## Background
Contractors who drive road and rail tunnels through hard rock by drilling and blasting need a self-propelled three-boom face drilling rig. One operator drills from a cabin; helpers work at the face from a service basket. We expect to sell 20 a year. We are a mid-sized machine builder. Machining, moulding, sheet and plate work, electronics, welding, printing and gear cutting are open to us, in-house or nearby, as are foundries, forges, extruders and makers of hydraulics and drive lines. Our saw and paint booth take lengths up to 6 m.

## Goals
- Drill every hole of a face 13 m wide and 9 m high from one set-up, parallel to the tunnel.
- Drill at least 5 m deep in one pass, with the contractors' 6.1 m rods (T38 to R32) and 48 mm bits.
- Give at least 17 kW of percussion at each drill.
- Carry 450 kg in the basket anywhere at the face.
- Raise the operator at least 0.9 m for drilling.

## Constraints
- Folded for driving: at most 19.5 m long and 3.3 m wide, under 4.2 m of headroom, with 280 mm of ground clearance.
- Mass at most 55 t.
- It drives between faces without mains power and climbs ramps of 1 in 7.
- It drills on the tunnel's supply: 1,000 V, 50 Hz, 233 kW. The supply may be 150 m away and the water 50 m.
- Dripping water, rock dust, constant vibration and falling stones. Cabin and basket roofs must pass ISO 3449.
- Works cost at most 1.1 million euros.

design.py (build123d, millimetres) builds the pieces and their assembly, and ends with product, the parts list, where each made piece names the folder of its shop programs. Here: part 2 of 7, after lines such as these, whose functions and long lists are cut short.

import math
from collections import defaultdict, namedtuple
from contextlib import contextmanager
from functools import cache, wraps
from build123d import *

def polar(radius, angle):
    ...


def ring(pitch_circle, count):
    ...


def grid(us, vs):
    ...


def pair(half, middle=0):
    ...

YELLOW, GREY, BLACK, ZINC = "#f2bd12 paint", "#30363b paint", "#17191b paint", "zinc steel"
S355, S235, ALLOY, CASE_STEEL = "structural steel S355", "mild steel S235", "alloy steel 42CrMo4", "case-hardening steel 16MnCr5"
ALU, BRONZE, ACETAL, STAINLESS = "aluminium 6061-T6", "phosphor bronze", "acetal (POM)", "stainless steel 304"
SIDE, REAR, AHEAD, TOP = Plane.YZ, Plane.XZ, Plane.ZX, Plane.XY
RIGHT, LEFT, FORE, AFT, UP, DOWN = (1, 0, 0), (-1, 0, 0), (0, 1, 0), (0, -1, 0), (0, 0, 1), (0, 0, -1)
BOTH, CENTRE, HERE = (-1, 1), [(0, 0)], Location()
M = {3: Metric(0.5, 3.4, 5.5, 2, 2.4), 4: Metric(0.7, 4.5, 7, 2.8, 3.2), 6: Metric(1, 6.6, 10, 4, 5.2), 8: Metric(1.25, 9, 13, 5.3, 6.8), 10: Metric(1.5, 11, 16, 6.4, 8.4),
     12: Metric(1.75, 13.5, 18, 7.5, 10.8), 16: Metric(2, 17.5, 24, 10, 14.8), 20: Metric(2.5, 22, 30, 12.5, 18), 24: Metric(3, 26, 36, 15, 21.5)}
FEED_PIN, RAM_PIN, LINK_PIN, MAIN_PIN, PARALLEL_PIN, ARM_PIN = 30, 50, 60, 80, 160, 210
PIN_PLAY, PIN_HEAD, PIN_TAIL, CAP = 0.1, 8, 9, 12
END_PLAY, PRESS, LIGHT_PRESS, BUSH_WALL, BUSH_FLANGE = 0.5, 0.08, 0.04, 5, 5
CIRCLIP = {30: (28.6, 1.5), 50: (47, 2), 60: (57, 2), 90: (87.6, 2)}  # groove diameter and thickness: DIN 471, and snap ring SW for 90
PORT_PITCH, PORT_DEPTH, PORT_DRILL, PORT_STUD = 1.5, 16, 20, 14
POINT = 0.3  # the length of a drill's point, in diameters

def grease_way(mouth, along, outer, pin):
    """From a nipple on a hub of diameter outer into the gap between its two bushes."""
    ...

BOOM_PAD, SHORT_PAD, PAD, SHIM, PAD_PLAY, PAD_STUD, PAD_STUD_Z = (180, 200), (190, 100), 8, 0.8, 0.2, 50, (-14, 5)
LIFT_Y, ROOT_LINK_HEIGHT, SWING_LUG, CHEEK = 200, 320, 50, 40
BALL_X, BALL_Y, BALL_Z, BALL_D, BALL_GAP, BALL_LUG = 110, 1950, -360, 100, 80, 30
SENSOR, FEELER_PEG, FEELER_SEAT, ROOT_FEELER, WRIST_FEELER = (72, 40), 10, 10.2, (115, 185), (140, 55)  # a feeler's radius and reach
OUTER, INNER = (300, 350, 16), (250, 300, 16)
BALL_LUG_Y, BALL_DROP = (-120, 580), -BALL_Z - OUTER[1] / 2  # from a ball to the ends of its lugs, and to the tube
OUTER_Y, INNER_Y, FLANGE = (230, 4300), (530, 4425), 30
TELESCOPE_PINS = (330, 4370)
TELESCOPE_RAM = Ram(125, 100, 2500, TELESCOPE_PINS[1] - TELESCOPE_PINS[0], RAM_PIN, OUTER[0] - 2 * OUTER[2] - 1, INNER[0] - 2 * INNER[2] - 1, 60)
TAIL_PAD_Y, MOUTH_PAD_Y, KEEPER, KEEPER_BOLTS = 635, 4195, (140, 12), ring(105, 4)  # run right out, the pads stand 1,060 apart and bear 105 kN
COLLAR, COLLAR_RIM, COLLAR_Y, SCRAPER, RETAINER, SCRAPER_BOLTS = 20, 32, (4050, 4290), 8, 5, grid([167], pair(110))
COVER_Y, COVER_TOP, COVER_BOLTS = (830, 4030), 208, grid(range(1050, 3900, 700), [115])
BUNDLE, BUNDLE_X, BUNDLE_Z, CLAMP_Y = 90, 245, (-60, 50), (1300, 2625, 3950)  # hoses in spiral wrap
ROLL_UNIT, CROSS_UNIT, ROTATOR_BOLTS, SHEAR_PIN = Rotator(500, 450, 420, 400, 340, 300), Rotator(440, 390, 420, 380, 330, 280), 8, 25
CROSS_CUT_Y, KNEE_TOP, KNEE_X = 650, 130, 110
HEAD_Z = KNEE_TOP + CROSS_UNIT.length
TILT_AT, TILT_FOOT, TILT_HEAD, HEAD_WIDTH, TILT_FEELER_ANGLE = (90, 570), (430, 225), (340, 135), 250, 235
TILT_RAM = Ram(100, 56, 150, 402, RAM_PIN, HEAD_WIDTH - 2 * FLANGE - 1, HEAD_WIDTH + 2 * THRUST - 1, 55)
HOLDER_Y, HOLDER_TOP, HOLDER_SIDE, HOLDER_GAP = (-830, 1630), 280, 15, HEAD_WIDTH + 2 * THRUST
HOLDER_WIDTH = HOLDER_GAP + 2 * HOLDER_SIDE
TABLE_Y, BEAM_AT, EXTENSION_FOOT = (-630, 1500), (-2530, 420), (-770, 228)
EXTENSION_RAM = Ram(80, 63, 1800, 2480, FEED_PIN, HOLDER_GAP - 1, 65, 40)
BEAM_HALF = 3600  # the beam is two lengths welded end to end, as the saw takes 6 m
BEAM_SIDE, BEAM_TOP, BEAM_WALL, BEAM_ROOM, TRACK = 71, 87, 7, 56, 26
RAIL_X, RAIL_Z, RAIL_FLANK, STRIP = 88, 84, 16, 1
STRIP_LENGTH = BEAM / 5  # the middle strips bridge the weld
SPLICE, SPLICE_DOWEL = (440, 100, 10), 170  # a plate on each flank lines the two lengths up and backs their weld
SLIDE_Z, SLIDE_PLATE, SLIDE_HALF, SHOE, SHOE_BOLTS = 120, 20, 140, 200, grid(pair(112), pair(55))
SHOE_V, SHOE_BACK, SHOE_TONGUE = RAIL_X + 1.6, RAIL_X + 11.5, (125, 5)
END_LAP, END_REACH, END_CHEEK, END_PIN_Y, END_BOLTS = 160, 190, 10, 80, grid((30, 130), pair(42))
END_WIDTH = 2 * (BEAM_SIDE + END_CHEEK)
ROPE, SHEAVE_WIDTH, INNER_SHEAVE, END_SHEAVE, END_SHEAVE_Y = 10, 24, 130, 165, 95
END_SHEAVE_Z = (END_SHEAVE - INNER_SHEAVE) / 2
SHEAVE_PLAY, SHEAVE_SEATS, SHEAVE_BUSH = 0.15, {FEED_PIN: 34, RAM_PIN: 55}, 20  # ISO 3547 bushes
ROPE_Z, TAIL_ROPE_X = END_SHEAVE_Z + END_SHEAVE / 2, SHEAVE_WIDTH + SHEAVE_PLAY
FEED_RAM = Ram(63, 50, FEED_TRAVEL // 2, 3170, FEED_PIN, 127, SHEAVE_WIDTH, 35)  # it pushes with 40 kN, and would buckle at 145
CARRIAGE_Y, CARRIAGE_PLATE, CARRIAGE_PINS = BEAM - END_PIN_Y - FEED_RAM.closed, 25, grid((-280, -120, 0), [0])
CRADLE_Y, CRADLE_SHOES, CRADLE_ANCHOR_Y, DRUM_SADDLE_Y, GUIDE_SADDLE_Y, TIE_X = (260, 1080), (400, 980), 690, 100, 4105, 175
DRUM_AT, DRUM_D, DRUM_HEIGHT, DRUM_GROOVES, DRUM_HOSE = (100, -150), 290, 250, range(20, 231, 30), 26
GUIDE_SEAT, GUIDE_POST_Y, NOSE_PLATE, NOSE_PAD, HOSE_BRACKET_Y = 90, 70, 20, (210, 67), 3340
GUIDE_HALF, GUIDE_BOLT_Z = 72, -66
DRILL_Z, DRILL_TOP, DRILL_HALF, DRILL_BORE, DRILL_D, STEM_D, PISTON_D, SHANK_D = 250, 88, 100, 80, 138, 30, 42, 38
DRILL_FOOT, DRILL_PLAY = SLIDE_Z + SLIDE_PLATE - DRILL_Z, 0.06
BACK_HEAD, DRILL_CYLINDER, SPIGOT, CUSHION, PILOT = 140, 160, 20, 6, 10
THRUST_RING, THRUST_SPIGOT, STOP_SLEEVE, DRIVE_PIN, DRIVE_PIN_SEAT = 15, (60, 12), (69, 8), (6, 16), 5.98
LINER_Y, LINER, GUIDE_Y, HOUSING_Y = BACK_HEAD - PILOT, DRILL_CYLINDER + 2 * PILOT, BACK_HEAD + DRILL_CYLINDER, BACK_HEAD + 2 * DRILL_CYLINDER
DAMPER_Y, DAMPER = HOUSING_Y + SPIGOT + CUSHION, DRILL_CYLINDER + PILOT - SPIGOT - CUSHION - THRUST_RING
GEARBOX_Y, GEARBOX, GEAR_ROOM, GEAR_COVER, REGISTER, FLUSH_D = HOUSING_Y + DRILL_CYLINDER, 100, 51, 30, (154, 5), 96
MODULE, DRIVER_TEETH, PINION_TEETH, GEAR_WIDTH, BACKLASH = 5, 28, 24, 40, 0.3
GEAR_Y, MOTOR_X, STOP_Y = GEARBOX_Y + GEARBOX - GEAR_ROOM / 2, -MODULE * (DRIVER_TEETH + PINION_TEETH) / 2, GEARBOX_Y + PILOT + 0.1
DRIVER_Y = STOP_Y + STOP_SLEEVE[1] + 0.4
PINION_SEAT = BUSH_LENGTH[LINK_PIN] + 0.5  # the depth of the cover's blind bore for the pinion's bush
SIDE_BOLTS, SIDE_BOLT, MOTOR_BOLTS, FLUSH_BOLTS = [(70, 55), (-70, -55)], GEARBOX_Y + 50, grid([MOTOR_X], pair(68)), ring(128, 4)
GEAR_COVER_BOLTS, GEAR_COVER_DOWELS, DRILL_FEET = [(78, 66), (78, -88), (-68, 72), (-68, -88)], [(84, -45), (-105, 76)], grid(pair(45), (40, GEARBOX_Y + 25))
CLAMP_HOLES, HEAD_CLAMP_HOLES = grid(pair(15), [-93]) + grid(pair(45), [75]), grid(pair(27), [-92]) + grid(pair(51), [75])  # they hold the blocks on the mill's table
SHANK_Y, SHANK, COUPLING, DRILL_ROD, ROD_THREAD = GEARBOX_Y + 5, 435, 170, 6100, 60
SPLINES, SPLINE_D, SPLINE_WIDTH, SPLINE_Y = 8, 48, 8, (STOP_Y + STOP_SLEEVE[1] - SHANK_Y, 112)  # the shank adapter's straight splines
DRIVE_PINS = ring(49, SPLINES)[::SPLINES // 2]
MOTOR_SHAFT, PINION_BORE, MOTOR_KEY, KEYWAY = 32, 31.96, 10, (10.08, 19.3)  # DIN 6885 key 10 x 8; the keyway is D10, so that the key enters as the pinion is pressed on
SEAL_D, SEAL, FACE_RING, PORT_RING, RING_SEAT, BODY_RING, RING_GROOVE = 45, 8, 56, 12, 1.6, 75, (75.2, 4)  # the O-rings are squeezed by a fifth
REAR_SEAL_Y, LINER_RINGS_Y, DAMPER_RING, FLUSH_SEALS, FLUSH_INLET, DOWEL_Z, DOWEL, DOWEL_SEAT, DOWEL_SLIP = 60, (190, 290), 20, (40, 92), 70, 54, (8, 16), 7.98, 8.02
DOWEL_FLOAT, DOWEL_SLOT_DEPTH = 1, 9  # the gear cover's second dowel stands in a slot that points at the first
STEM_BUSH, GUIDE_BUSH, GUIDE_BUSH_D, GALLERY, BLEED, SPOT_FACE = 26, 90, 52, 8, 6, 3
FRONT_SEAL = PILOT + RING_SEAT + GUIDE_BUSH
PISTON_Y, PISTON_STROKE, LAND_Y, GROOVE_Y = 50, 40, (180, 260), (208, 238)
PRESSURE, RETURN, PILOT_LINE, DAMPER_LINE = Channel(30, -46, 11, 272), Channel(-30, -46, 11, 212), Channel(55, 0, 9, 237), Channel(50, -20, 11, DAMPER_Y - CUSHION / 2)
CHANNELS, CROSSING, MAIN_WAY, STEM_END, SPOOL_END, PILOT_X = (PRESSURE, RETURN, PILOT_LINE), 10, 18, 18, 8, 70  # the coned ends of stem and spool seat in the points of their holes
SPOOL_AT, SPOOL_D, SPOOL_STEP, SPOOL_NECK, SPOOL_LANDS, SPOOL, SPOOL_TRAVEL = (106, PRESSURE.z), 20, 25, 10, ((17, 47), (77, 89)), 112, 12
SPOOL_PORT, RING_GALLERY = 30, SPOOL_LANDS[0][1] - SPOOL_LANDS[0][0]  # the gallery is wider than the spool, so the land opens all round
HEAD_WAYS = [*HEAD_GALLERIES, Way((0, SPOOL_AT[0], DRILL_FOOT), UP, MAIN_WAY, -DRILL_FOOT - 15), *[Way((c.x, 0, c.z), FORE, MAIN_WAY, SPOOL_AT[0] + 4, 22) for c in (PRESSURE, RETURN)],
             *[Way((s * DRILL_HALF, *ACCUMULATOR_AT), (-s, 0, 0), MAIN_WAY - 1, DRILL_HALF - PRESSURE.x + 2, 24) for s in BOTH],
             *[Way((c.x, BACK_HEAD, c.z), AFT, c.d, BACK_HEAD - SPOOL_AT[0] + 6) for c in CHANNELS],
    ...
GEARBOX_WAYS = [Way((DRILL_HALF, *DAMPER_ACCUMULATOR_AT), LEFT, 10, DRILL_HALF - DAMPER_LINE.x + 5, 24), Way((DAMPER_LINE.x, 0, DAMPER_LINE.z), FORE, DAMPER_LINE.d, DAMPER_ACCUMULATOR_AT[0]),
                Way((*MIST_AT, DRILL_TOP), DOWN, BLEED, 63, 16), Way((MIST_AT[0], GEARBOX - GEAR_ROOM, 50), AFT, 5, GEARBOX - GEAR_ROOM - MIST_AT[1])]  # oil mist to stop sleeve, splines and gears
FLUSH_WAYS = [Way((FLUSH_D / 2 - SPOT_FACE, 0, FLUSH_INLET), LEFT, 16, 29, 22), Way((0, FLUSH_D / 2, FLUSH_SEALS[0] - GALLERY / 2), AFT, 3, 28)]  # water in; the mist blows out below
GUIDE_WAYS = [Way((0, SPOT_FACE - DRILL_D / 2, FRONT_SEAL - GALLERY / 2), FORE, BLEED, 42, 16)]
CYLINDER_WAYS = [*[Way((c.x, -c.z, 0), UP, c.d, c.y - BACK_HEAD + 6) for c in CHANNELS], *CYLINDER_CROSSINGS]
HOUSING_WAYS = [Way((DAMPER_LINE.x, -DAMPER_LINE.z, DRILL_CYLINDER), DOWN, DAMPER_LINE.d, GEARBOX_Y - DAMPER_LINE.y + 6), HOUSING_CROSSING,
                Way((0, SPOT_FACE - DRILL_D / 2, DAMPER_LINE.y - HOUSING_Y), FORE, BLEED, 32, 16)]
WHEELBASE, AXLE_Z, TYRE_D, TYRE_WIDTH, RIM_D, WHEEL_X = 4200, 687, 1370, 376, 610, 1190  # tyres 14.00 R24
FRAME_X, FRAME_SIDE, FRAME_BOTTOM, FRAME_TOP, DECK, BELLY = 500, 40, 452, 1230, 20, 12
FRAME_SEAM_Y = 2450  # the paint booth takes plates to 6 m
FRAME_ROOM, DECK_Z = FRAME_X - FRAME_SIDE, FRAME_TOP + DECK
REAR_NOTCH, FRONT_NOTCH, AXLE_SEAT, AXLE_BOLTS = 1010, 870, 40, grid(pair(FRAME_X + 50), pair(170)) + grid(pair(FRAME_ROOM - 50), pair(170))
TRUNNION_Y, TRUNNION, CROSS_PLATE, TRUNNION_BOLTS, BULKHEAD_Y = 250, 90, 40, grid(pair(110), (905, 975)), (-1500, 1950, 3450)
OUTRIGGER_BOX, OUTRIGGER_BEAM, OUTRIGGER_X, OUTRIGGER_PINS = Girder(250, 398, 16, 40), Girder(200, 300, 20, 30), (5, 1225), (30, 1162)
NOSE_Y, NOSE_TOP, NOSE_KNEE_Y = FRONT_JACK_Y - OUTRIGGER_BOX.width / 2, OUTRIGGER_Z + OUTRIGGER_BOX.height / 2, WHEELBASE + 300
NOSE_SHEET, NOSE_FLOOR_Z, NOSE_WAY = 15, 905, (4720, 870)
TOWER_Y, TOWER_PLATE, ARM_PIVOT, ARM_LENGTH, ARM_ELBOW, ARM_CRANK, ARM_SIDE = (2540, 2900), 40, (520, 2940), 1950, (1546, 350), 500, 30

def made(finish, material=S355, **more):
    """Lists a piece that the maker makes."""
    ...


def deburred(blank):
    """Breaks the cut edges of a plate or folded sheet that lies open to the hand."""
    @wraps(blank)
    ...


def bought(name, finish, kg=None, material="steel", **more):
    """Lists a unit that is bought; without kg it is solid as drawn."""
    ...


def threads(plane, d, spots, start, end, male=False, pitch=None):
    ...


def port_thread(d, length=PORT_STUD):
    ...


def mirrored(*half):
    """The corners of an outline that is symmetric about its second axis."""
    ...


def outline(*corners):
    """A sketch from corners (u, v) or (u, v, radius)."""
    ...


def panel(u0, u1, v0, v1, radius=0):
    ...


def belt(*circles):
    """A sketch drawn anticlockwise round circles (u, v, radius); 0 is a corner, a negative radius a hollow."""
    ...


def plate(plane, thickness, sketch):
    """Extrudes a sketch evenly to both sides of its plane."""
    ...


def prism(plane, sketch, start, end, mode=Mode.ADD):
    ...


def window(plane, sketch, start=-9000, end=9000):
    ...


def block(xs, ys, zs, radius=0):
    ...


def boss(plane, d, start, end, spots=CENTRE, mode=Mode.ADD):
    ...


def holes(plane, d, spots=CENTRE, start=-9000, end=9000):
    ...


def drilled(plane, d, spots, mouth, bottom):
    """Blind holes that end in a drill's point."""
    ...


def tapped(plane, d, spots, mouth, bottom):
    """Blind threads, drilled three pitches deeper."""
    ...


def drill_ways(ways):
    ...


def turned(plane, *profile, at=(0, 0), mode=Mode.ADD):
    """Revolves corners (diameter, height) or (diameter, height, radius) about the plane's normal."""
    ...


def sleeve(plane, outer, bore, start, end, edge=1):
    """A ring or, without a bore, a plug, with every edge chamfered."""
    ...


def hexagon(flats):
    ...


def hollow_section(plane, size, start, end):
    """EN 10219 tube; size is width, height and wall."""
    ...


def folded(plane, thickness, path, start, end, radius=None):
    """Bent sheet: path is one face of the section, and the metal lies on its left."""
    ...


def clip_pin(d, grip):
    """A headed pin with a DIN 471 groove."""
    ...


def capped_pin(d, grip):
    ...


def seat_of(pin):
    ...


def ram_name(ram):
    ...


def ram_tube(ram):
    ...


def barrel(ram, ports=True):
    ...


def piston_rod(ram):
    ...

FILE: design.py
# ---- Telescope


@made(YELLOW)
def make_outer_tube():
    with BuildPart() as p:
        hollow_section(REAR, OUTER, -OUTER_Y[1], -OUTER_Y[0])
        holes(SIDE, RAM_PIN, [(TELESCOPE_PINS[0], 0)])
        holes(SIDE, 16, COVER_BOLTS)
        for plane in (Plane((0, MOUTH_PAD_Y, 0), UP, RIGHT), TOP.shift_origin((0, MOUTH_PAD_Y, 0))):
            holes(plane, PAD_STUD + 0.5)
            holes(plane, 12, KEEPER_BOLTS)
    return p.part


@made(YELLOW)
@deburred
def make_root_cheek():
    with BuildPart() as p:
        plate(SIDE, CHEEK, belt((0, 0, 95), (330, -105, 40), (760, -50, 40), (760, 50, 40), (330, 105, 40)))
        holes(SIDE, MAIN_PIN)
        holes(SIDE, RAM_PIN, [(TELESCOPE_PINS[0], 0)])
    return p.part


def ball_lug(top):
    (back, front), toe = BALL_LUG_Y, BALL_DROP - 20
    with BuildPart() as p:
        plate(SIDE, BALL_LUG, belt((0, 0, 65), (front, toe, 0), (front, top, 0), (back, top, 0), (back, toe, 0)))
        holes(SIDE, LINK_PIN)
    return p.part


@made(YELLOW)
@deburred
def make_inner_ball_lug():
    return ball_lug(BALL_DROP)


@made(YELLOW)
@deburred
def make_outer_ball_lug():
    return ball_lug(BALL_DROP + 90)


@made(YELLOW)
@deburred
def make_hose_clamp():
    wall, rim = OUTER[0] / 2, BUNDLE / 2 + 20
    with BuildPart() as p:
        plate(REAR, 12, outline((wall, BUNDLE_Z[0] - rim), (BUNDLE_X + rim, BUNDLE_Z[0] - rim, 60), (BUNDLE_X + rim, BUNDLE_Z[1] + rim, 60), (BUNDLE_X - rim, BUNDLE_Z[1] + rim, 60), (BUNDLE_X - rim, 5, 10), (wall, 5)))
        holes(REAR, BUNDLE + 4, grid([BUNDLE_X], BUNDLE_Z))
    return p.part


@made(YELLOW)
@deburred
def make_mouth_collar():
    with BuildPart() as p:
        plate(REAR, COLLAR, panel(*pair(OUTER[0] / 2 + COLLAR_RIM), *pair(OUTER[1] / 2 + COLLAR_RIM), 50))
        window(REAR, panel(*pair(OUTER[0] / 2 + 0.2), *pair(OUTER[1] / 2 + 0.2), 2 * OUTER[2]))
        holes(REAR, 8, mirrored(*SCRAPER_BOLTS))
    return p.part


def half_frame(thickness, gap, rim):
    x, z = INNER[0] / 2 + gap, INNER[1] / 2 + gap
    with BuildPart() as p:
        plate(REAR, thickness, outline((1, z), (x, z, 2 * INNER[2]), (x, -z, 2 * INNER[2]), (1, -z), (1, -z - rim), (x + rim, -z - rim, 50), (x + rim, z + rim, 50), (1, z + rim)))
        holes(REAR, M[8].clear, SCRAPER_BOLTS)
    return p.part


@made("black plastic", ACETAL)
def make_scraper():
    return half_frame(SCRAPER, 0.5, 55)


@made(YELLOW, S235)
@deburred
def make_scraper_retainer():
    return half_frame(RETAINER, 6, 50)


@made(YELLOW, S235)
@deburred
def make_boom_cover():
    half = OUTER[0] / 2
    with BuildPart() as p:
        folded(REAR, 4, [(-half, 20), (-half, COVER_TOP), (half, COVER_TOP), (half, 20)], -COVER_Y[1], -COVER_Y[0], 12)
        holes(SIDE, M[16].clear, COVER_BOLTS)
    return p.part


@made(YELLOW)
def make_pad_keeper():
    (d, flange), plug, tip = KEEPER, PAD_STUD + LIGHT_PRESS, OUTER[2] + PAD_STUD_Z[1]
    with BuildPart() as p:  # it only locates the pad, which bears on the tube's wall
        turned(TOP, (0, -tip), (plug - 2, -tip), (plug, 1 - tip), (plug, 0), (d, 0), (d, flange - 2), (d - 4, flange), (0, flange))
        holes(TOP, M[12].clear, KEEPER_BOLTS)
    return p.part


@made(YELLOW)
def make_inner_tube():
    with BuildPart() as p:
        hollow_section(REAR, INNER, -INNER_Y[1], -INNER_Y[0])
        holes(SIDE, RAM_PIN, [(TELESCOPE_PINS[1], 0)])
        holes(SIDE, PAD_STUD, [(TAIL_PAD_Y, 0)])
        holes(TOP, PAD_STUD, [(0, TAIL_PAD_Y)])
    return p.part


def flange_disc(d, circle, bore):
    with BuildPart() as p:
        boss(TOP, d, 0, FLANGE)
        holes(TOP, M[20].clear, ring(circle, ROTATOR_BOLTS))
        holes(TOP, bore)
        holes(TOP, SHEAR_PIN, grid(pair(circle / 2), [0]))
    return p.part


@made(YELLOW)
@deburred
def make_boom_flange():
    return flange_disc(ROLL_UNIT.flange, ROLL_UNIT.flange_circle, 121)


@bought(ram_name(TELESCOPE_RAM) + ", hollow rod and length sensor", GREY, 128)
def make_telescope_barrel():
    return barrel(TELESCOPE_RAM)


@bought(ram_name(TELESCOPE_RAM) + ", hollow rod and length sensor", "chrome", 112)
def make_telescope_rod():
    return piston_rod(TELESCOPE_RAM)


@made("steel", ALLOY)
def make_telescope_pin():
    return clip_pin(RAM_PIN, OUTER[0] + 2 * CHEEK)


@made("steel", ALLOY)
def make_ram_pin():
    return clip_pin(RAM_PIN, INNER[0])


# ---- Wrist and feed holder


def rotator_housing(u):
    with BuildPart() as p:
        turned(TOP, (0, -8), (120, -8), (120, 0), (u.flange, 0), (u.flange, 40), (u.body, 50), (u.body, u.length - 110), (u.output + 24, u.length - 100), (u.output + 24, u.length - 45),
               (u.body - 130, u.length - 45), (u.body - 130, u.length - 120), (u.body - 60, u.length - 120), (u.body - 60, 30), (0, 30))
        block((u.body / 2 - 10, u.body / 2 + 35), pair(45), (70, 160))  # counterbalance valves
        holes(TOP, 20, ring(u.flange_circle, ROTATOR_BOLTS), 0, 36)
        boss(TOP, SHEAR_PIN - 0.04, -26, 0, grid(pair(u.flange_circle / 2), [0]))  # the shear pins carry the torque
    return p.part


def rotator_shaft(u):
    neck, face = u.body - 130.1, u.length
    with BuildPart() as p:
        turned(TOP, (150, 30.5), (u.body - 60.1, 30.5), (u.body - 60.1, 70), (neck, 70), (neck, face - 44.5), (u.output, face - 44.5), (u.output, face), (120, face), (120, face + 8),
               (0, face + 8), (0, face - 30), (150, face - 30))
        turned(TOP, (neck, face - 150), (u.body - 60.1, face - 150), (u.body - 60.1, face - 120.5), (neck, face - 120.5))  # thrust collar
        holes(TOP, 20, ring(u.output_circle, ROTATOR_BOLTS), face - 36, face)
        boss(TOP, SHEAR_PIN - 0.04, face, face + 26, grid(pair(u.output_circle / 2), [0]))
    return p.part


ROLL_NAME = "helical rotary actuator 380 deg, 32 kNm at 210 bar, with bearings, hardened shear pins, counterbalance valves and encoder"
CROSS_NAME = "helical rotary actuator 270 deg, 32 kNm at 210 bar, with bearings, hardened shear pins, counterbalance valves and encoder"


@bought(ROLL_NAME, YELLOW, 180, threads=threads(TOP, 20, ring(ROLL_UNIT.flange_circle, ROTATOR_BOLTS), 0, 36))
def make_roll_housing():
    return rotator_housing(ROLL_UNIT)


@bought(ROLL_NAME, YELLOW, 130, threads=threads(TOP, 20, ring(ROLL_UNIT.output_circle, ROTATOR_BOLTS), ROLL_UNIT.length, ROLL_UNIT.length - 36))
def make_roll_shaft():
    return rotator_shaft(ROLL_UNIT)


@bought(CROSS_NAME, YELLOW, 165, threads=threads(TOP, 20, ring(CROSS_UNIT.flange_circle, ROTATOR_BOLTS), 0, 36))
def make_cross_cut_housing():
    return rotator_housing(CROSS_UNIT)


@bought(CROSS_NAME, YELLOW, 115, threads=threads(TOP, 20, ring(CROSS_UNIT.output_circle, ROTATOR_BOLTS), CROSS_UNIT.length, CROSS_UNIT.length - 36))
def make_cross_cut_shaft():
    return rotator_shaft(CROSS_UNIT)


@made(YELLOW)
@deburred
def make_knee_flange():
    return flange_disc(ROLL_UNIT.output, ROLL_UNIT.output_circle, 121)


@made(YELLOW)
@deburred
def make_knee_cheek():
    back, top = ROLL_UNIT.length + FLANGE - CROSS_CUT_Y, KNEE_TOP - FLANGE
    with BuildPart() as p:
        plate(SIDE, FLANGE, outline((back, top), (back, -150), (-120, -130, 300), (125, 10, 60), (125, top)))
    return p.part


@made(YELLOW)
@deburred
def make_knee_seat():
    back = ROLL_UNIT.length + FLANGE - CROSS_CUT_Y
    with BuildPart() as p:
        plate(TOP, FLANGE, belt((-130, back, 0), (130, back, 0), (0, 0, CROSS_UNIT.output / 2 + 10)))
        holes(TOP, M[20].clear, ring(CROSS_UNIT.output_circle, ROTATOR_BOLTS))
        holes(TOP, 121)
        holes(TOP, SHEAR_PIN, grid(pair(CROSS_UNIT.output_circle / 2), [0]))
    return p.part


@made(YELLOW)
@deburred
def make_head_flange():
    return flange_disc(CROSS_UNIT.flange, CROSS_UNIT.flange_circle, 121)


@made(YELLOW)
@deburred
def make_head_cheek():
    foot = HEAD_Z + FLANGE
    with BuildPart() as p:
        plate(SIDE, FLANGE, belt((-160, foot, 0), (215, foot - 80, -80), (*TILT_FOOT, 55), (*TILT_AT, 95), (-160, foot + 40, 0)))
        holes(SIDE, 130.4, [TILT_AT])
        holes(SIDE, RAM_PIN, [TILT_FOOT])
        holes(SIDE.shift_origin((0, *TILT_AT)), FEELER_SEAT, [polar(WRIST_FEELER[0], TILT_FEELER_ANGLE)])
    return p.part


TILT_HUB_WAYS = [grease_way((0, -65, 0), FORE, 130, MAIN_PIN)]


@made(YELLOW)
def make_tilt_hub():
    with BuildPart() as p:
        sleeve(TOP, 130, seat_of(MAIN_PIN), *pair(HEAD_WIDTH / 2))
        drill_ways(TILT_HUB_WAYS)
    return p.part


@made("steel", ALLOY)
def make_tilt_pin():
    return capped_pin(MAIN_PIN, HOLDER_WIDTH)


@made("steel", ALLOY)
def make_tilt_ram_pin():
    return clip_pin(RAM_PIN, HOLDER_WIDTH)


@bought(ram_name(TILT_RAM), GREY, 18)
def make_tilt_barrel():
    return barrel(TILT_RAM)


@bought(ram_name(TILT_RAM), "chrome", 13)
def make_tilt_rod():
    return piston_rod(TILT_RAM)


@made(YELLOW)
@deburred
def make_holder_side():
    back, front = HOLDER_Y
    with BuildPart() as p:
        plate(SIDE, HOLDER_SIDE, outline((back, HOLDER_TOP), (back, 60), (-260, 20, 200), (-80, -90, 100), (110, -90, 100), (380, 30, 300), (front, 130, 30), (front, HOLDER_TOP)))
        holes(SIDE, MAIN_PIN)
        holes(SIDE, RAM_PIN, [TILT_HEAD])
        holes(SIDE, FEED_PIN, [EXTENSION_FOOT])
    return p.part


@made(YELLOW)
@deburred
def make_holder_table():
    with BuildPart() as p:
        plate(TOP, SLIDE_PLATE, panel(*pair(SLIDE_HALF + 10), -130, 130, 15))
        holes(TOP, 12, SHOE_BOLTS)
    return p.part


@made(YELLOW)
@deburred
def make_holder_end():
    with BuildPart() as p:
        plate(REAR, 12, panel(*pair(HOLDER_WIDTH / 2), 60, HOLDER_TOP))
        window(REAR, panel(-85, 85, 105, 235, 25))
    return p.part


@made(YELLOW)
@deburred
def make_holder_deck():
    with BuildPart() as p:
        plate(TOP, 8, panel(*pair(HOLDER_GAP / 2 + 6), TABLE_Y[0] + 160, TABLE_Y[1] - 160, 10))
        holes(TOP, 130, grid([0], (-150, 430, 1010)))
    return p.part


@bought(ram_name(EXTENSION_RAM) + " and length sensor", GREY, 40)
def make_extension_barrel():
    with BuildPart() as p:
        add(barrel(EXTENSION_RAM, ports=False))
        block((42, 76), (60, 150), pair(18))  # load-holding valve
    return p.part


@bought(ram_name(EXTENSION_RAM) + " and length sensor", "chrome", 59)
def make_extension_rod():
    return piston_rod(EXTENSION_RAM)


@made("steel", ALLOY)
def make_extension_pin():
    return clip_pin(FEED_PIN, HOLDER_WIDTH)


# ---- Feed


def rail_corners(grow=0):
    """The square head of the upper right rail: below, at the tip, on top."""
    return (RAIL_X - RAIL_FLANK, RAIL_Z - RAIL_FLANK - grow), (RAIL_X + grow, RAIL_Z), (RAIL_X - RAIL_FLANK, RAIL_Z + RAIL_FLANK + grow)


def four_ways(*quarter):
    return mirrored(*[(c[0], -c[1], *c[2:]) for c in reversed(quarter)], *quarter)


@made("aluminium", ALU)
def make_feed_beam():
    below, tip, top = rail_corners()
    inside = BEAM_SIDE - BEAM_WALL
    with BuildPart() as p:
        prism(REAR, outline(*four_ways((BEAM_SIDE, 58, 3), (63, 68, 2), (below[0] - 7, below[1] + 7, 1), (*below, 2), (*tip, 2), (*top, 2), (top[0] - 13, BEAM_TOP, 2))), -BEAM_HALF, 0)
        window(REAR, outline(*four_ways((inside, TRACK, 1), (BEAM_ROOM, TRACK, 2), (BEAM_ROOM, 58, 20), (52, BEAM_TOP - BEAM_WALL, 4))))
        holes(SIDE, 12, END_BOLTS)
        holes(SIDE, FEED_PIN, [(END_PIN_Y, 0)])
        holes(SIDE, DOWEL_SEAT, [(BEAM_HALF - SPLICE_DOWEL, 0)])
    return p.part


@made("aluminium", ALU)
@deburred
def make_beam_splice():
    x, z = SPLICE[0] / 2, SPLICE[1] / 2
    with BuildPart() as p:
        plate(SIDE, SPLICE[2], outline(*four_ways((x, 20, 10), (x - 100, z))))
        holes(SIDE, DOWEL_SEAT, grid(pair(SPLICE_DOWEL), [0]))
    return p.part


@made("stainless steel", STAINLESS)
def make_rail_strip():
    below, tip, top = rail_corners(0.03)
    with BuildPart() as p:
        folded(REAR, STRIP, [(top[0] - 5, top[1] - 5), top, tip, below, (below[0] - 5, below[1] + 5)], *pair(STRIP_LENGTH / 2 - 0.1), 2)
    return p.part


@made("aluminium", ALU)
def make_pad_holder():
    (end, half), mouth = SHOE_TONGUE, 82
    groove = [(mouth, SHOE_BACK - mouth), (SHOE_BACK - half, half), (end, half)]
    with BuildPart() as p:
        prism(REAR, outline((mouth, -24, 2), (SLIDE_HALF, -24, 4), (SLIDE_HALF, SLIDE_Z - RAIL_Z, 1), (mouth, SLIDE_Z - RAIL_Z, 1), *groove, *[(x, -z) for x, z in reversed(groove)]), *pair(SHOE / 2))
        holes(TOP, M[12].clear, SHOE_BOLTS[2:])
    return p.part


@made("black plastic", ACETAL)
def make_slide_pad():
    end, half = SHOE_TONGUE
    wing = [(SHOE_V - 13, 13), (SHOE_BACK - 18, 18), (SHOE_BACK - half, half), (end, half)]
    with BuildPart() as p:
        prism(REAR, outline((SHOE_V, 0), *wing, *[(x, -z) for x, z in reversed(wing)]), *pair(SHOE / 2))
        holes(TOP, M[12].clear, SHOE_BOLTS[2:])
    return p.part


@made("aluminium", ALU)
@deburred
def make_extension_lug():
    top = BEAM_AT[1] - BEAM_TOP - EXTENSION_FOOT[1]
    with BuildPart() as p:
        plate(SIDE, 20, belt((0, 0, 40), (200, top, 0), (-45, top, 0)))
        holes(SIDE, FEED_PIN)
    return p.part


@made("steel", ALLOY)
def make_extension_lug_pin():
    return clip_pin(FEED_PIN, EXTENSION_RAM.rod_eye + 41)


@made("aluminium", ALU)
@deburred
def make_hose_bracket():
    x, top = DRUM_AT[0] + DRUM_D / 2, SLIDE_Z + SLIDE_PLATE + DRUM_HEIGHT + 10
    with BuildPart() as p:
        plate(REAR, 15, outline((BEAM_SIDE, -45), (x + 45, -45, 60), (x + 45, top, 20), (x - 32, top, 20), (x - 32, 45, 20), (BEAM_SIDE, 45)))
        window(REAR, belt(*[(x, SLIDE_Z + SLIDE_PLATE + DRUM_GROOVES[k], DRUM_HOSE / 2 + 0.5) for k in (0, -1)]))  # for the hoses' bulkhead unions
    return p.part


@made(YELLOW)
@deburred
def make_end_cheek():
    with BuildPart() as p:
        plate(SIDE, END_CHEEK, outline((END_LAP, -57, 8), (END_LAP, 57, 8), (0, 57), (0, 105), (-END_REACH, 105), (-END_REACH, -105), (0, -105), (0, -57)))
        holes(SIDE, M[12].clear, END_BOLTS)
        holes(SIDE, FEED_PIN, [(END_PIN_Y, 0)])
        holes(SIDE, RAM_PIN, [(-END_SHEAVE_Y, END_SHEAVE_Z)])
    return p.part


@made("#f4eedc paint")
@deburred
def make_feed_tail_plate():
    with BuildPart() as p:
        plate(REAR, END_CHEEK, panel(-125, 245, -118, 116, 25))
    return p.part


def guide_seat(z):
    """A slit eye with its cross bolt."""
    holes(REAR, GUIDE_SEAT, [(0, z)])
    window(REAR, panel(-12, 12, z - 88, z, 10))
    holes(SIDE, M[10].clear, [(0, z + GUIDE_BOLT_Z)])


@made(YELLOW)
@deburred
def make_nose_plate():
    with BuildPart() as p:
        plate(REAR, NOSE_PLATE, belt((-70, -90, 25), (70, -90, 25), (0, 0, NOSE_PAD[0] / 2 + 10), (GUIDE_HALF + 120, 160, -120), (0, DRILL_Z, GUIDE_HALF), (-GUIDE_HALF - 120, 160, -120), (0, 0, NOSE_PAD[0] / 2 + 10)))
        guide_seat(DRILL_Z)
        holes(REAR, 24)
    return p.part


@bought("rubber buffer 210 x 67 on a steel plate, M24 stud", "black rubber", 4, "rubber", threads=threads(TOP, 24, CENTRE, 0, -NOSE_PLATE, True))
def make_nose_pad():
    d, height = NOSE_PAD
    with BuildPart() as p:
        turned(TOP, (0, -NOSE_PLATE), (24, -NOSE_PLATE), (24, 0), (d, 0), (d, height, 18), (0, height))
    return p.part


@made("#c9a24a plastic", ACETAL)
def make_rod_guide():
    seat, start, (groove, clip) = GUIDE_SEAT + 0.1, NOSE_PLATE + END_PLAY, CIRCLIP[GUIDE_SEAT]
    with BuildPart() as p:
        turned(TOP, (64, -25), (118, -25), (118, 0), (seat, 0), (seat, 28), (seat - 2, 30), (62, 30), (58, 28), (58, -20))
        turned(TOP, (groove, start), (100, start), (100, start + clip + 0.1), (groove, start + clip + 0.1), mode=Mode.SUBTRACT)
    return p.part


def sheave(pitch, pin):
    with BuildPart() as p:
        sleeve(TOP, pitch + 12, SHEAVE_SEATS[pin], *pair(SHEAVE_WIDTH / 2))
        turned(TOP, (pitch + 20, -5.5), (pitch + 20, 5.5), (pitch - 11, 5.5, 5.5), (pitch - 11, -5.5, 5.5), mode=Mode.SUBTRACT)
    return p.part


@made("blackened steel", "cast iron")
def make_end_sheave():
    return sheave(END_SHEAVE, RAM_PIN)


@made("blackened steel", "cast iron")
def make_carriage_sheave():
    return sheave(INNER_SHEAVE, FEED_PIN)


def sheave_bush(pin):
    with BuildPart() as p:
        sleeve(TOP, SHEAVE_SEATS[pin] + LIGHT_PRESS, pin, *pair(SHEAVE_BUSH / 2), 0.3)
    return p.part


@bought("wrapped bush ISO 3547 50 x 55 x 20, steel, bronze and PTFE", "steel")
def make_end_sheave_bush():
    return sheave_bush(RAM_PIN)


@bought("wrapped bush ISO 3547 30 x 34 x 20, steel, bronze and PTFE", "steel")
def make_carriage_sheave_bush():
    return sheave_bush(FEED_PIN)  # 40 kN at 7 mm/s: 67 MPa of the 140 that it bears


def spacer(length):
    with BuildPart() as p:
        boss(TOP, 60.3, 0, length)
        holes(TOP, RAM_PIN + 0.3)
    return p.part


@made(ZINC, S235)
def make_sheave_spacer():
    return spacer(BEAM_SIDE - SHEAVE_WIDTH / 2 - SHEAVE_PLAY)


@made(ZINC, S235)
def make_short_spacer():
    return spacer(BEAM_SIDE - SHEAVE_WIDTH / 2 - SHEAVE_PLAY - TAIL_ROPE_X)


@made("steel", ALLOY)
def make_sheave_pin():
    return clip_pin(RAM_PIN, END_WIDTH)


@made("steel", ALLOY)
def make_beam_end_pin():
    return clip_pin(FEED_PIN, END_WIDTH)


@made(ZINC)
def make_carriage_cheek():
    with BuildPart() as p:
        plate(SIDE, CARRIAGE_PLATE, panel(-385, 28, *pair(TRACK + 2), 10))
        holes(SIDE, FEED_PIN, CARRIAGE_PINS)
    return p.part


@made("steel", ALLOY)
def make_carriage_pin():
    with BuildPart() as p:
        sleeve(TOP, FEED_PIN - PIN_PLAY, 0, *pair(SHEAVE_WIDTH / 2 + 2 * CARRIAGE_PLATE - 1))
    return p.part


@made("white plastic", ACETAL)
def make_carriage_shoe():
    with BuildPart() as p:
        edge = [(-330, TRACK - 4), (-310, TRACK - 0.4), (8, TRACK - 0.4), (28, TRACK - 4)]  # tapered, to ride over the beam's seam
        plate(SIDE, CARRIAGE_PLATE, outline(*edge, *[(y, -z) for y, z in reversed(edge)]))
        holes(SIDE, FEED_PIN - 2 * PIN_PLAY, CARRIAGE_PINS)
    return p.part


@bought(ram_name(FEED_RAM) + " and length sensor", GREY, 37)
def make_feed_barrel():
    return barrel(FEED_RAM, ports=False)


@bought(ram_name(FEED_RAM) + " and length sensor", "chrome", 48)
def make_feed_rod():
    return piston_rod(FEED_RAM)


@made("aluminium", ALU)
def make_barrel_support():
    ear, side = BEAM_SIDE - BEAM_WALL - 0.3, BEAM_ROOM - 6
    with BuildPart() as p:
        plate(REAR, 20, outline(*mirrored((side, -56, 8), (side, 0.3 - TRACK), (ear, 0.3 - TRACK, 2), (ear, TRACK - 0.3, 2), (side, TRACK - 0.3), (30, 79, 8))))
        holes(REAR, ram_tube(FEED_RAM) - PRESS)
        holes(REAR, ROPE + 1, [(0, INNER_SHEAVE / 2)])
    return p.part


@made("aluminium", ALU)
@deburred
def make_cradle():
    with BuildPart() as p:
        plate(TOP, SLIDE_PLATE, panel(*pair(SLIDE_HALF), *CRADLE_Y, 12))
        holes(TOP, 12, [(x, y + middle) for x, y in SHOE_BOLTS for middle in CRADLE_SHOES])
        holes(TOP, M[16].clear, [(x, y + CRADLE_Y[0]) for x, y in DRILL_FEET])
    return p.part


@made("aluminium", ALU)
def make_rope_anchor():
    with BuildPart() as p:
        block(pair(15), pair(40), (SLIDE_Z - 30, SLIDE_Z))
        holes(REAR, ROPE + 1, [(0, ROPE_Z)])
    return p.part


def saddle(*tail):
    plate(TOP, SLIDE_PLATE, outline((SLIDE_HALF, SHOE / 2, 10), (-SLIDE_HALF, SHOE / 2, 10), (-TIE_X - 20, 25, 10), (-TIE_X - 20, -25, 10), (-SLIDE_HALF, -SHOE / 2, 10), *tail))
    holes(TOP, 12, SHOE_BOLTS)
    holes(TOP, 12, [(-TIE_X, 0)])


@made("aluminium", ALU)
@deburred
def make_drum_saddle():
    with BuildPart() as p:
        saddle((40, -220, 30), (170, -220, 30), (170, -SHOE / 2, 30))
        holes(TOP, RAM_PIN, [DRUM_AT])
    return p.part


@made("aluminium", ALU)
@deburred
def make_guide_saddle():
    with BuildPart() as p:
        saddle((SLIDE_HALF, -SHOE / 2, 10))
    return p.part


@made("aluminium", ALU)
@deburred
def make_guide_post():
    with BuildPart() as p:
        plate(REAR, SLIDE_PLATE, belt((-GUIDE_HALF, DRILL_FOOT, 0), (GUIDE_HALF, DRILL_FOOT, 0), (0, 0, GUIDE_HALF)))
        guide_seat(0)
    return p.part


@made(BLACK, S235)
def make_saddle_tie():
    with BuildPart() as p:
        hollow_section(REAR, (30, 30, 3), -GUIDE_SADDLE_Y - 25, 25 - DRUM_SADDLE_Y)
        holes(TOP, M[12].clear, grid([0], (DRUM_SADDLE_Y, GUIDE_SADDLE_Y)))
    return p.part


@made("#b9b9b4 plastic", ACETAL)
def make_hose_drum():
    with BuildPart() as p:
        sleeve(TOP, DRUM_D, RAM_PIN + 0.2, 0, DRUM_HEIGHT)
        with Locations(*[(0, 0, z) for z in DRUM_GROOVES]):
            Torus(DRUM_D / 2, DRUM_HOSE / 2 + 1, mode=Mode.SUBTRACT)
    return p.part


@made("steel", ALLOY)
def make_drum_pin():
    return clip_pin(RAM_PIN, SLIDE_PLATE + DRUM_HEIGHT + END_PLAY)


# ---- Rock drill


def ring_groove(root, middle, width):
    turned(TOP, *[(d, z) for d, zs in ((root, pair(width / 2, middle)), (DRILL_BORE + 2, pair(-width / 2, middle))) for z in zs], mode=Mode.SUBTRACT)

def dowel_hole(plane, v, face, sense, d=DOWEL_SEAT):
    drilled(plane, d, [(0, v)], face, face + sense * (DOWEL[1] / 2 + 0.5))


def seat_d(way):
    return way.port + 10


def spot_face(way):
    """The flat that a fitting seals on."""
    holes(Plane(way.mouth, z_dir=way.along), seat_d(way), CENTRE, -2 * SPOT_FACE, 0)


@made(BLACK, ALLOY)
def make_back_head():
    with BuildPart() as p:
        prism(REAR, panel(*pair(DRILL_HALF), DRILL_FOOT, DRILL_TOP, 20), -BACK_HEAD, 0)
        for d, floor in ((DRILL_BORE, LINER_Y), (FACE_RING + 4, LINER_Y - RING_SEAT), (PISTON_D, REAR_SEAL_Y)):
            holes(AHEAD, d, CENTRE, floor, BACK_HEAD)
        holes(REAR, PORT_RING + 4, [(c.x, c.z) for c in CHANNELS], -BACK_HEAD, RING_SEAT - BACK_HEAD)
        holes(REAR, M[20].clear, SIDE_BOLTS)
        holes(REAR, 8.5, HEAD_CLAMP_HOLES)
        dowel_hole(REAR, DOWEL_Z, -BACK_HEAD, 1)
        tapped(TOP, 16, DRILL_FEET[::2], DRILL_FOOT, DRILL_FOOT + 24)
        drill_ways(HEAD_WAYS)
    return p.part


@made("steel", CASE_STEEL)
def make_spool():
    with BuildPart() as p:
        turned(TOP, (0, 0), (SPOOL_END, 0), (SPOOL_NECK, POINT * (SPOOL_NECK - SPOOL_END)), (SPOOL_NECK, SPOOL - 0.5), (SPOOL_NECK - 1, SPOOL), (0, SPOOL))
        for d, land in zip((SPOOL_D, SPOOL_STEP), SPOOL_LANDS):
            boss(TOP, d - DRILL_PLAY / 2, *land)
    return p.part


def drill_barrel(ways, face, sense, ports=()):
    with BuildPart() as p:
        sleeve(TOP, DRILL_D, DRILL_BORE, 0, DRILL_CYLINDER)
        dowel_hole(TOP, -DOWEL_Z, face, sense, DOWEL[0] + 0.1)
        for way in ports:
            spot_face(way)
        drill_ways(ways)
    return p.part


@made(BLACK, ALLOY)
def make_drill_cylinder():
    return drill_barrel(CYLINDER_WAYS, 0, 1)


@made(BLACK, ALLOY)
def make_damper_housing():
    return drill_barrel(HOUSING_WAYS, DRILL_CYLINDER, -1, HOUSING_WAYS[-1:])


@made(BLACK, ALLOY)
def make_piston_guide():
    end, tip, spigot, floor, bore = DRILL_CYLINDER, DRILL_CYLINDER + SPIGOT, DRILL_BORE - DRILL_PLAY, PILOT + RING_SEAT, SHANK_D + 0.4
    with BuildPart() as p:
        turned(TOP, (DRILL_BORE + 2, 0), (DRILL_D - 2, 0), (DRILL_D, 1), (DRILL_D, end - 1), (DRILL_D - 2, end), (spigot, end), (spigot, tip - 1), (spigot - 2, tip), (bore + 2, tip), (bore, tip - 1),
               (bore, FRONT_SEAL + SEAL), (SEAL_D, FRONT_SEAL + SEAL), (SEAL_D, FRONT_SEAL), (GUIDE_BUSH_D, FRONT_SEAL), (GUIDE_BUSH_D, floor),
               (FACE_RING + 4, floor), (FACE_RING + 4, PILOT), (DRILL_BORE, PILOT), (DRILL_BORE, 1))
        ring_groove(RING_GROOVE[0], end + SPIGOT / 2, RING_GROOVE[1])
        spot_face(GUIDE_WAYS[0])
        drill_ways(GUIDE_WAYS)
    return p.part


def drained_bush(seat, bore, length):
    """The end at z = 0 keeps a seal in place; cross holes join its inner and outer gallery."""
    outer, neck, relief = seat + LIGHT_PRESS, seat - 2, round(bore) + 2
    with BuildPart() as p:
        turned(TOP, (relief, 0), (neck, 0), (neck, GALLERY), (outer, GALLERY + 2), (outer, length), (bore + 1, length), (bore, length - 0.5), (bore, GALLERY), (relief, GALLERY))
        holes(SIDE, 4.5, [(0, GALLERY / 2)])
    return p.part


@made("bronze", BRONZE)
def make_stem_bush():
    return drained_bush(PISTON_D, STEM_D + LIGHT_PRESS, STEM_BUSH)


@made("bronze", BRONZE)
def make_guide_bush():
    return drained_bush(GUIDE_BUSH_D, SHANK_D + LIGHT_PRESS, GUIDE_BUSH)


@made("steel", CASE_STEEL)
def make_piston_liner():
    with BuildPart() as p:
        sleeve(TOP, DRILL_BORE - DRILL_PLAY, PISTON_D, 0, LINER)
        for channel, port in zip(CHANNELS, (12, 6, 6)):  # a gallery all round, so the liner needs no clocking
            ring_groove(68, channel.y - LINER_Y, port + 4)
            holes(SIDE, port, [(0, channel.y - LINER_Y)])
        for y in LINER_RINGS_Y:
            ring_groove(RING_GROOVE[0], y - LINER_Y, RING_GROOVE[1])
    return p.part


@made("steel", CASE_STEEL)
def make_impact_piston():
    tail, land, nose = (d - DRILL_PLAY for d in (STEM_D, PISTON_D, SHANK_D))
    back, front, length = (y - PISTON_Y for y in (*LAND_Y, SHANK_Y))
    with BuildPart() as p:  # 4.7 kg at 12 m/s
        turned(TOP, (0, 0), (STEM_END, 0), (tail, POINT * (tail - STEM_END)), (tail, back), (land, back), (land, front), (nose, front), (nose, length - 1), (nose - 2, length), (0, length))
        ring_groove(36, sum(GROOVE_Y) / 2 - PISTON_Y, GROOVE_Y[1] - GROOVE_Y[0])
    return p.part


DAMPER_SEAL = DAMPER - THRUST_SPIGOT[1] - SEAL


@made("steel", CASE_STEEL)
def make_damper_piston():
    socket, depth = THRUST_SPIGOT
    with BuildPart() as p:  # 55 bar behind it bear 21 kN of feed and oil its bore as far as the seal; the accumulator takes the recoil
        sleeve(TOP, DRILL_BORE - DRILL_PLAY, SHANK_D + 0.4, 0, DAMPER)
        holes(TOP, SEAL_D, CENTRE, DAMPER_SEAL, DAMPER)
        holes(TOP, socket, CENTRE, DAMPER - depth, DAMPER)
        ring_groove(RING_GROOVE[0], DAMPER_RING, RING_GROOVE[1])
    return p.part


def rod_seal(rod, seat):
    with BuildPart() as p:
        sleeve(TOP, seat + 0.4, rod - (seat - rod) / 10, 0, SEAL, 0.5)
    return p.part


@bought("rod seal 30 x 42 x 8, double-acting PTFE-bronze glide ring in an FKM carrier, 15 m/s", "black rubber", None, "rubber FKM")
def make_stem_seal():
    return rod_seal(STEM_D, PISTON_D)


@bought("rod seal 38 x 45 x 8, double-acting PTFE-bronze glide ring in an FKM carrier, 15 m/s", "black rubber", None, "rubber FKM")
def make_rod_seal():
    return rod_seal(SHANK_D, SEAL_D)


@cache
def make_taper_plug(d):
    with BuildPart() as p:
        boss(TOP, d, -12, 0)
        window(TOP, hexagon(d // 2), -5, 0)
    return p.part


@bought(f"screw plug DIN 908 M{SPOOL_PORT} x 1.5, with captive seal", ZINC, threads=port_thread(SPOOL_PORT))
def make_spool_plug():
    with BuildPart() as p:
        boss(TOP, SPOOL_PORT, -PORT_STUD, 0)
        boss(TOP, SPOOL_PORT + 6, 0, 4)
        window(TOP, hexagon(17), -3.5, 4)
    return p.part


@bought("ISO2338 8x16", "steel")
def make_dowel():
    with BuildPart() as p:
        boss(TOP, DOWEL[0], 0, DOWEL[1])
    return p.part


@bought("ISO2338 6x16", "steel")
def make_drive_pin():
    with BuildPart() as p:
        boss(TOP, DRIVE_PIN[0], 0, DRIVE_PIN[1])
    return p.part


@made("bronze", BRONZE)
def make_thrust_ring():
    outer, bore, spigot, depth = DRILL_BORE - 0.5, SHANK_D + 1, THRUST_SPIGOT[0] + LIGHT_PRESS, THRUST_SPIGOT[1]
    with BuildPart() as p:  # its spigot shuts the damper's seal in
        turned(TOP, (bore, -depth), (spigot - 1, -depth), (spigot, 1 - depth), (spigot, 0), (outer, 0), (outer, THRUST_RING - 0.5), (outer - 1, THRUST_RING), (bore, THRUST_RING))
    return p.part


@made("steel", CASE_STEEL)
def make_stop_sleeve():
    with BuildPart() as p:  # it turns with the shank, whose splines stand on it, and spreads the feed force over the thrust ring: 8 MPa in oil mist
        sleeve(TOP, STOP_SLEEVE[0], SHANK_D + 0.2, 0, STOP_SLEEVE[1], 0.3)
        holes(TOP, DRIVE_PIN[0] + 0.2, DRIVE_PINS)
    return p.part


@made("bronze", BRONZE)
def make_shank_bush():
    return drained_bush(GUIDE_BUSH_D, SHANK_D + 0.2, FLUSH_SEALS[0])


@made("stainless steel", "stainless steel 316")
def make_lantern_ring():
    length = FLUSH_SEALS[1] - FLUSH_SEALS[0] - SEAL
    with BuildPart() as p:  # it keeps the water seals apart; its holes stand in line with the inlet
        sleeve(TOP, SEAL_D + LIGHT_PRESS / 2, SHANK_D + 3, *pair(length / 2), 0.3)
        holes(SIDE, 18)
    return p.part


def gearbox_outline():
    return belt((80, DRILL_FOOT + 20, 20), (80, DRILL_TOP - 20, 20), (-140, DRILL_TOP - 30, 30), (MOTOR_X, 0, 78), (-140, -58, 30), (-80, DRILL_FOOT + 20, 20))


@made(BLACK, ALLOY, threads=threads(REAR, 20, SIDE_BOLTS, 0, -30))
def make_gear_housing():
    with BuildPart() as p:
        prism(REAR, gearbox_outline(), -GEARBOX, 0)
        holes(REAR, MODULE * (DRIVER_TEETH + 2) + 4, CENTRE, -GEARBOX, GEAR_ROOM - GEARBOX)
        holes(REAR, MODULE * (PINION_TEETH + 2) + 4, [(MOTOR_X, 0)], -GEARBOX, GEAR_ROOM - GEARBOX)
        holes(REAR, seat_of(LINK_PIN), [(0, 0), (MOTOR_X, 0)])
        holes(REAR, DRILL_BORE, CENTRE, -PILOT, 0)
        holes(REAR, 8.5, CLAMP_HOLES)
        tapped(REAR, 20, SIDE_BOLTS, 0, -30)
        tapped(REAR, 12, MOTOR_BOLTS, 0, -20)
        tapped(REAR, 12, GEAR_COVER_BOLTS, -GEARBOX, 24 - GEARBOX)
        tapped(TOP, 16, [(x, y - GEARBOX_Y) for x, y in DRILL_FEET[1::2]], DRILL_FOOT, DRILL_FOOT + 24)
        holes(REAR, PORT_RING + 4, [(DAMPER_LINE.x, DAMPER_LINE.z)], -RING_SEAT, 0)
        dowel_hole(REAR, DOWEL_Z, 0, -1)
        drilled(REAR, DOWEL_SEAT, GEAR_COVER_DOWELS, -GEARBOX, DOWEL[1] / 2 + 0.5 - GEARBOX)
        drill_ways(GEARBOX_WAYS)
    return p.part


@made(BLACK, ALLOY)
def make_gear_cover():
    first, second = (Vector(spot) for spot in GEAR_COVER_DOWELS)
    slot_ends = [second + (first - second).normalized() * shift for shift in pair(DOWEL_FLOAT)]
    with BuildPart() as p:
        prism(REAR, gearbox_outline(), -GEAR_COVER - REGISTER[1], 0)
        holes(REAR, REGISTER[0], CENTRE, end=-GEAR_COVER)  # centres the flushing head
        holes(REAR, DOWEL_SLIP, [first])
        window(REAR, belt(*[(end.X, end.Y, DOWEL_SLIP / 2) for end in slot_ends]), -DOWEL_SLOT_DEPTH, 0)
        holes(REAR, seat_of(LINK_PIN))
        holes(REAR, seat_of(LINK_PIN), [(MOTOR_X, 0)], -PINION_SEAT, 0)
        holes(REAR, M[12].clear, GEAR_COVER_BOLTS)
        holes(REAR, 12, FLUSH_BOLTS)
        holes(REAR, 8.5, CLAMP_HOLES)
    return p.part


def spur_gear(teeth):
    """Involute teeth at 20 degrees, with one tooth on the x axis."""
    pitch, pressure = MODULE * teeth / 2, math.radians(20)
    base, root, tip = pitch * math.cos(pressure), pitch - 1.25 * MODULE, pitch + MODULE
    involute = lambda r: math.tan(math.acos(base / r)) - math.acos(base / r)
    half = lambda r: math.degrees((math.pi * MODULE / 2 - BACKLASH) / (2 * pitch) + involute(pitch) - involute(max(r, base)))
    radii, edges = [base + (tip - base) * (k / 5) ** 1.5 for k in range(6)], []
    foot = half(root) + math.degrees(1.45 / root)
    for k in range(teeth):
        angle = 360 * k / teeth
        for s in BOTH:
            edges.append(Edge.make_three_point_arc(*[polar(r, angle + s * (half(r) + math.degrees(flare / r))) for r, flare in ((root, 1.45), (root + 0.7, 0.56), (base, 0))]))
            edges.append(Edge.make_spline([Vector(*polar(r, angle + s * half(r))) for r in radii]))
        edges.append(Edge.make_three_point_arc(polar(tip, angle - half(tip)), polar(tip, angle), polar(tip, angle + half(tip))))
        edges.append(Edge.make_line(polar(root, angle + foot), polar(root, angle + 360 / teeth - foot)))
    return Face(Wire(edges))


def splines(play=0):
    half = (SPLINE_WIDTH + play) / 2
    root, tip = math.sqrt((SHANK_D / 2 - 0.1) ** 2 - half ** 2), (SPLINE_D + play) / 2
    tooth = [Vector(root, -half), Vector(tip, -half), Vector(tip, half), Vector(root, half)]
    return [tuple(corner.rotate(Axis.Z, 360 * k / SPLINES))[:2] for k in range(SPLINES) for corner in tooth]


def gear_journal(start):
    sleeve(TOP, LINK_PIN - PIN_PLAY, 0, start, GEAR_ROOM / 2 + GEAR_COVER - 1)


def driver_journal():
    gear_journal(DRIVER_Y - GEAR_Y)


def pinion_journal():
    gear_journal(0)  # it runs in a bush in the cover, which steadies the end of the motor's shaft


def gear_blank(teeth, bore, journal):
    with BuildPart() as p:
        boss(TOP, MODULE * (teeth + 2), *pair(GEAR_WIDTH / 2))
        journal()
        holes(TOP, bore)
    return p.part


@made("steel", ALLOY)
def make_driver_gear():
    with BuildPart() as p:
        plate(TOP, GEAR_WIDTH, spur_gear(DRIVER_TEETH))
        driver_journal()
        holes(TOP, SHANK_D + 0.2)
        window(TOP, outline(*splines(0.2)))
        drilled(TOP, DRIVE_PIN_SEAT, DRIVE_PINS, DRIVER_Y - GEAR_Y, DRIVER_Y - GEAR_Y + 9)
    return p.part


@made("steel", ALLOY)
def make_motor_pinion():
    with BuildPart() as p:
        plate(TOP, GEAR_WIDTH, spur_gear(PINION_TEETH))
        pinion_journal()
        holes(TOP, PINION_BORE)
        window(TOP, panel(0, KEYWAY[1], *pair(KEYWAY[0] / 2)))
    return p.part


MOTOR_NAME = "orbital hydraulic motor 250 cm3, 620 Nm, 280 rpm, keyed 32 mm shaft"


@bought(MOTOR_NAME, BLACK, 10)
def make_rotation_motor():
    with BuildPart() as p:
        prism(REAR, belt((0, -68, 16), (0, 0, 56), (0, 68, 16), (0, 0, 56)), 0, 15)
        turned(REAR, (32.1, -8), (69.9, -8), (69.9, 0), (96, 0), (96, 90), (106, 95), (106, 200, 8), (0, 200), (0, 80), (50, 80), (50, 60), (32.1, 60))
        holes(REAR, 32.1, CENTRE, -8, 60)
        holes(REAR, M[12].clear, [(0, z) for _, z in MOTOR_BOLTS])
    return p.part


@bought(MOTOR_NAME, "steel", 1.5)
def make_rotation_motor_shaft():
    end = GEAR_Y - GEARBOX_Y + GEAR_WIDTH / 2
    with BuildPart() as p:
        turned(AHEAD, (0, -79.8), (49.8, -79.8), (49.8, -60.2), (MOTOR_SHAFT, -60.2), (MOTOR_SHAFT, end - 1), (MOTOR_SHAFT - 2, end), (0, end))
        block((-19, 0), (end - 38, end - 3), pair(MOTOR_KEY / 2 - 0.02))
    return p.part


@made("stainless steel", "stainless steel 316")
def make_flushing_head():
    flange, (rear, front) = REGISTER[0] - DRILL_PLAY, FLUSH_SEALS
    with BuildPart() as p:
        turned(TOP, (GUIDE_BUSH_D + 2, 0), (flange - 1, 0), (flange, 0.5), (flange, 19), (flange - 2, 20), (FLUSH_D, 20), (FLUSH_D, 110), (70, 140), (SHANK_D + 4, 140), (SHANK_D + 2, 139),
               (SHANK_D + 2, front + SEAL), (SEAL_D, front + SEAL), (SEAL_D, rear), (GUIDE_BUSH_D, rear), (GUIDE_BUSH_D, 1))
        holes(TOP, M[12].clear, FLUSH_BOLTS)
        spot_face(FLUSH_WAYS[0])
        drill_ways(FLUSH_WAYS)  # water goes in between two seals, and through shank, rod and bit
    return p.part


@bought("diaphragm accumulator 0.16 l, 250 bar, M24 x 1.5 port", BLACK, 3, threads=port_thread(24))
def make_accumulator():
    with BuildPart() as p:
        turned(TOP, (MAIN_WAY - 1, -PORT_STUD), (24, -PORT_STUD), (24, 0), (108, 0), (108, 40), (80, 58, 20), (0, 58), (0, 10), (MAIN_WAY - 1, 10))
    return p.part


@bought(f"ROD M20x{SIDE_BOLT}", "blackened steel")
def make_side_bolt():
    with BuildPart() as p:
        boss(TOP, 20, -SIDE_BOLT, 0)
    return p.part


@bought("shank adapter T38, 38 x 435, eight splines", "steel", 3.8, threads=threads(TOP, SHANK_D, CENTRE, SHANK - COUPLING / 2, SHANK, True, 15.6))
def make_shank_adapter():
    with BuildPart() as p:
        boss(TOP, SHANK_D, 0, SHANK)
        prism(TOP, outline(*splines()), *SPLINE_Y)  # it can follow the bit by 13 mm
        holes(TOP, 14, CENTRE, 190, SHANK)
        holes(SIDE, 12, [(0, 195)])
    return p.part


@bought("coupling sleeve T38, 55 x 170", "blackened steel", 1.7, threads=threads(TOP, SHANK_D, CENTRE, 0, COUPLING, False, 15.6))
def make_coupling():
    with BuildPart() as p:
        sleeve(TOP, 55, SHANK_D, 0, COUPLING, 2)
    return p.part


@bought("drifter rod T38 - round 39 - R32, 6100 long", "#6b5547 paint", 49,
        threads=threads(TOP, SHANK_D, CENTRE, COUPLING / 2, 0, True, 15.6) + threads(TOP, 32, CENTRE, DRILL_ROD - ROD_THREAD, DRILL_ROD, True, 12.7))
def make_drill_rod():
    with BuildPart() as p:
        turned(TOP, (14, 0), (SHANK_D, 0), (SHANK_D, 100), (39, 105), (39, DRILL_ROD - ROD_THREAD - 20), (32, DRILL_ROD - ROD_THREAD), (32, DRILL_ROD), (14, DRILL_ROD))
    return p.part


@bought("button bit R32, 48 mm", "#b89a4a paint", 0.9, threads=threads(TOP, 32, CENTRE, -ROD_THREAD, 0, False, 12.7))
def make_drill_bit():
    with BuildPart() as p:
        turned(TOP, (32, -ROD_THREAD), (42, -ROD_THREAD), (42, 15), (48, 38), (42, 46), (8, 46), (8, 0), (32, 0))
        for spot in ring(28, 6):  # carbide buttons
            turned(TOP, (0, 46), (10, 46), (4, 50), (0, 50), at=spot)
    return p.part


# ---- Frame and jacks


@made(GREY)
@deburred
def make_front_frame_side():
    tip = NOSE_Y + OUTRIGGER_BOX.width
    cope = [(NOSE_Y, NOSE_TOP - 20), (NOSE_Y - 20, NOSE_TOP, 12), (NOSE_Y, NOSE_TOP + 20, 12), (NOSE_Y + 20, NOSE_TOP)]  # clears the box's corner
    with BuildPart() as p:
        plate(SIDE, FRAME_SIDE, outline((FRAME_SEAM_Y, FRAME_TOP), (FRAME_SEAM_Y, FRAME_BOTTOM), (WHEELBASE - 450, FRAME_BOTTOM), (WHEELBASE - 300, FRONT_NOTCH, 100), (WHEELBASE + 300, FRONT_NOTCH, 100),
                                        (WHEELBASE + 450, FRAME_BOTTOM), (NOSE_Y, FRAME_BOTTOM), *cope, (tip, NOSE_TOP), (tip, NOSE_TOP + 20), (NOSE_KNEE_Y, FRAME_TOP)))
        holes(SIDE, 70, [NOSE_WAY])  # for the jack's hoses
    return p.part


@made(GREY)
def make_tower_floor():
    with BuildPart() as p:
        block(pair(FRAME_ROOM), (TOWER_Y[1] + TOWER_PLATE, BULKHEAD_Y[2] - CROSS_PLATE / 2), (NOSE_FLOOR_Z, NOSE_FLOOR_Z + NOSE_SHEET))
        holes(TOP, 40, [(0, 3200)])  # drain
    return p.part


def nose_skin(*path):
    folded(SIDE, NOSE_SHEET, path, *pair(FRAME_ROOM), 3 * NOSE_SHEET)


@made(GREY)
def make_nose_floor():
    low = FRAME_BOTTOM + 10
    with BuildPart() as p:
        nose_skin((BULKHEAD_Y[2] + CROSS_PLATE / 2, NOSE_FLOOR_Z), (NOSE_KNEE_Y - 20, NOSE_FLOOR_Z), (NOSE_Y - 150, low), (NOSE_Y, low))
        holes(TOP, 40, [(0, NOSE_Y - 45)])  # drain
    return p.part


@made(GREY)
@deburred
def make_nose_deck():
    high = FRAME_TOP - NOSE_SHEET
    with BuildPart() as p:
        nose_skin((NOSE_KNEE_Y - 150, high), (NOSE_KNEE_Y, high), (NOSE_Y, NOSE_TOP), (NOSE_Y + 150, NOSE_TOP))
    return p.part
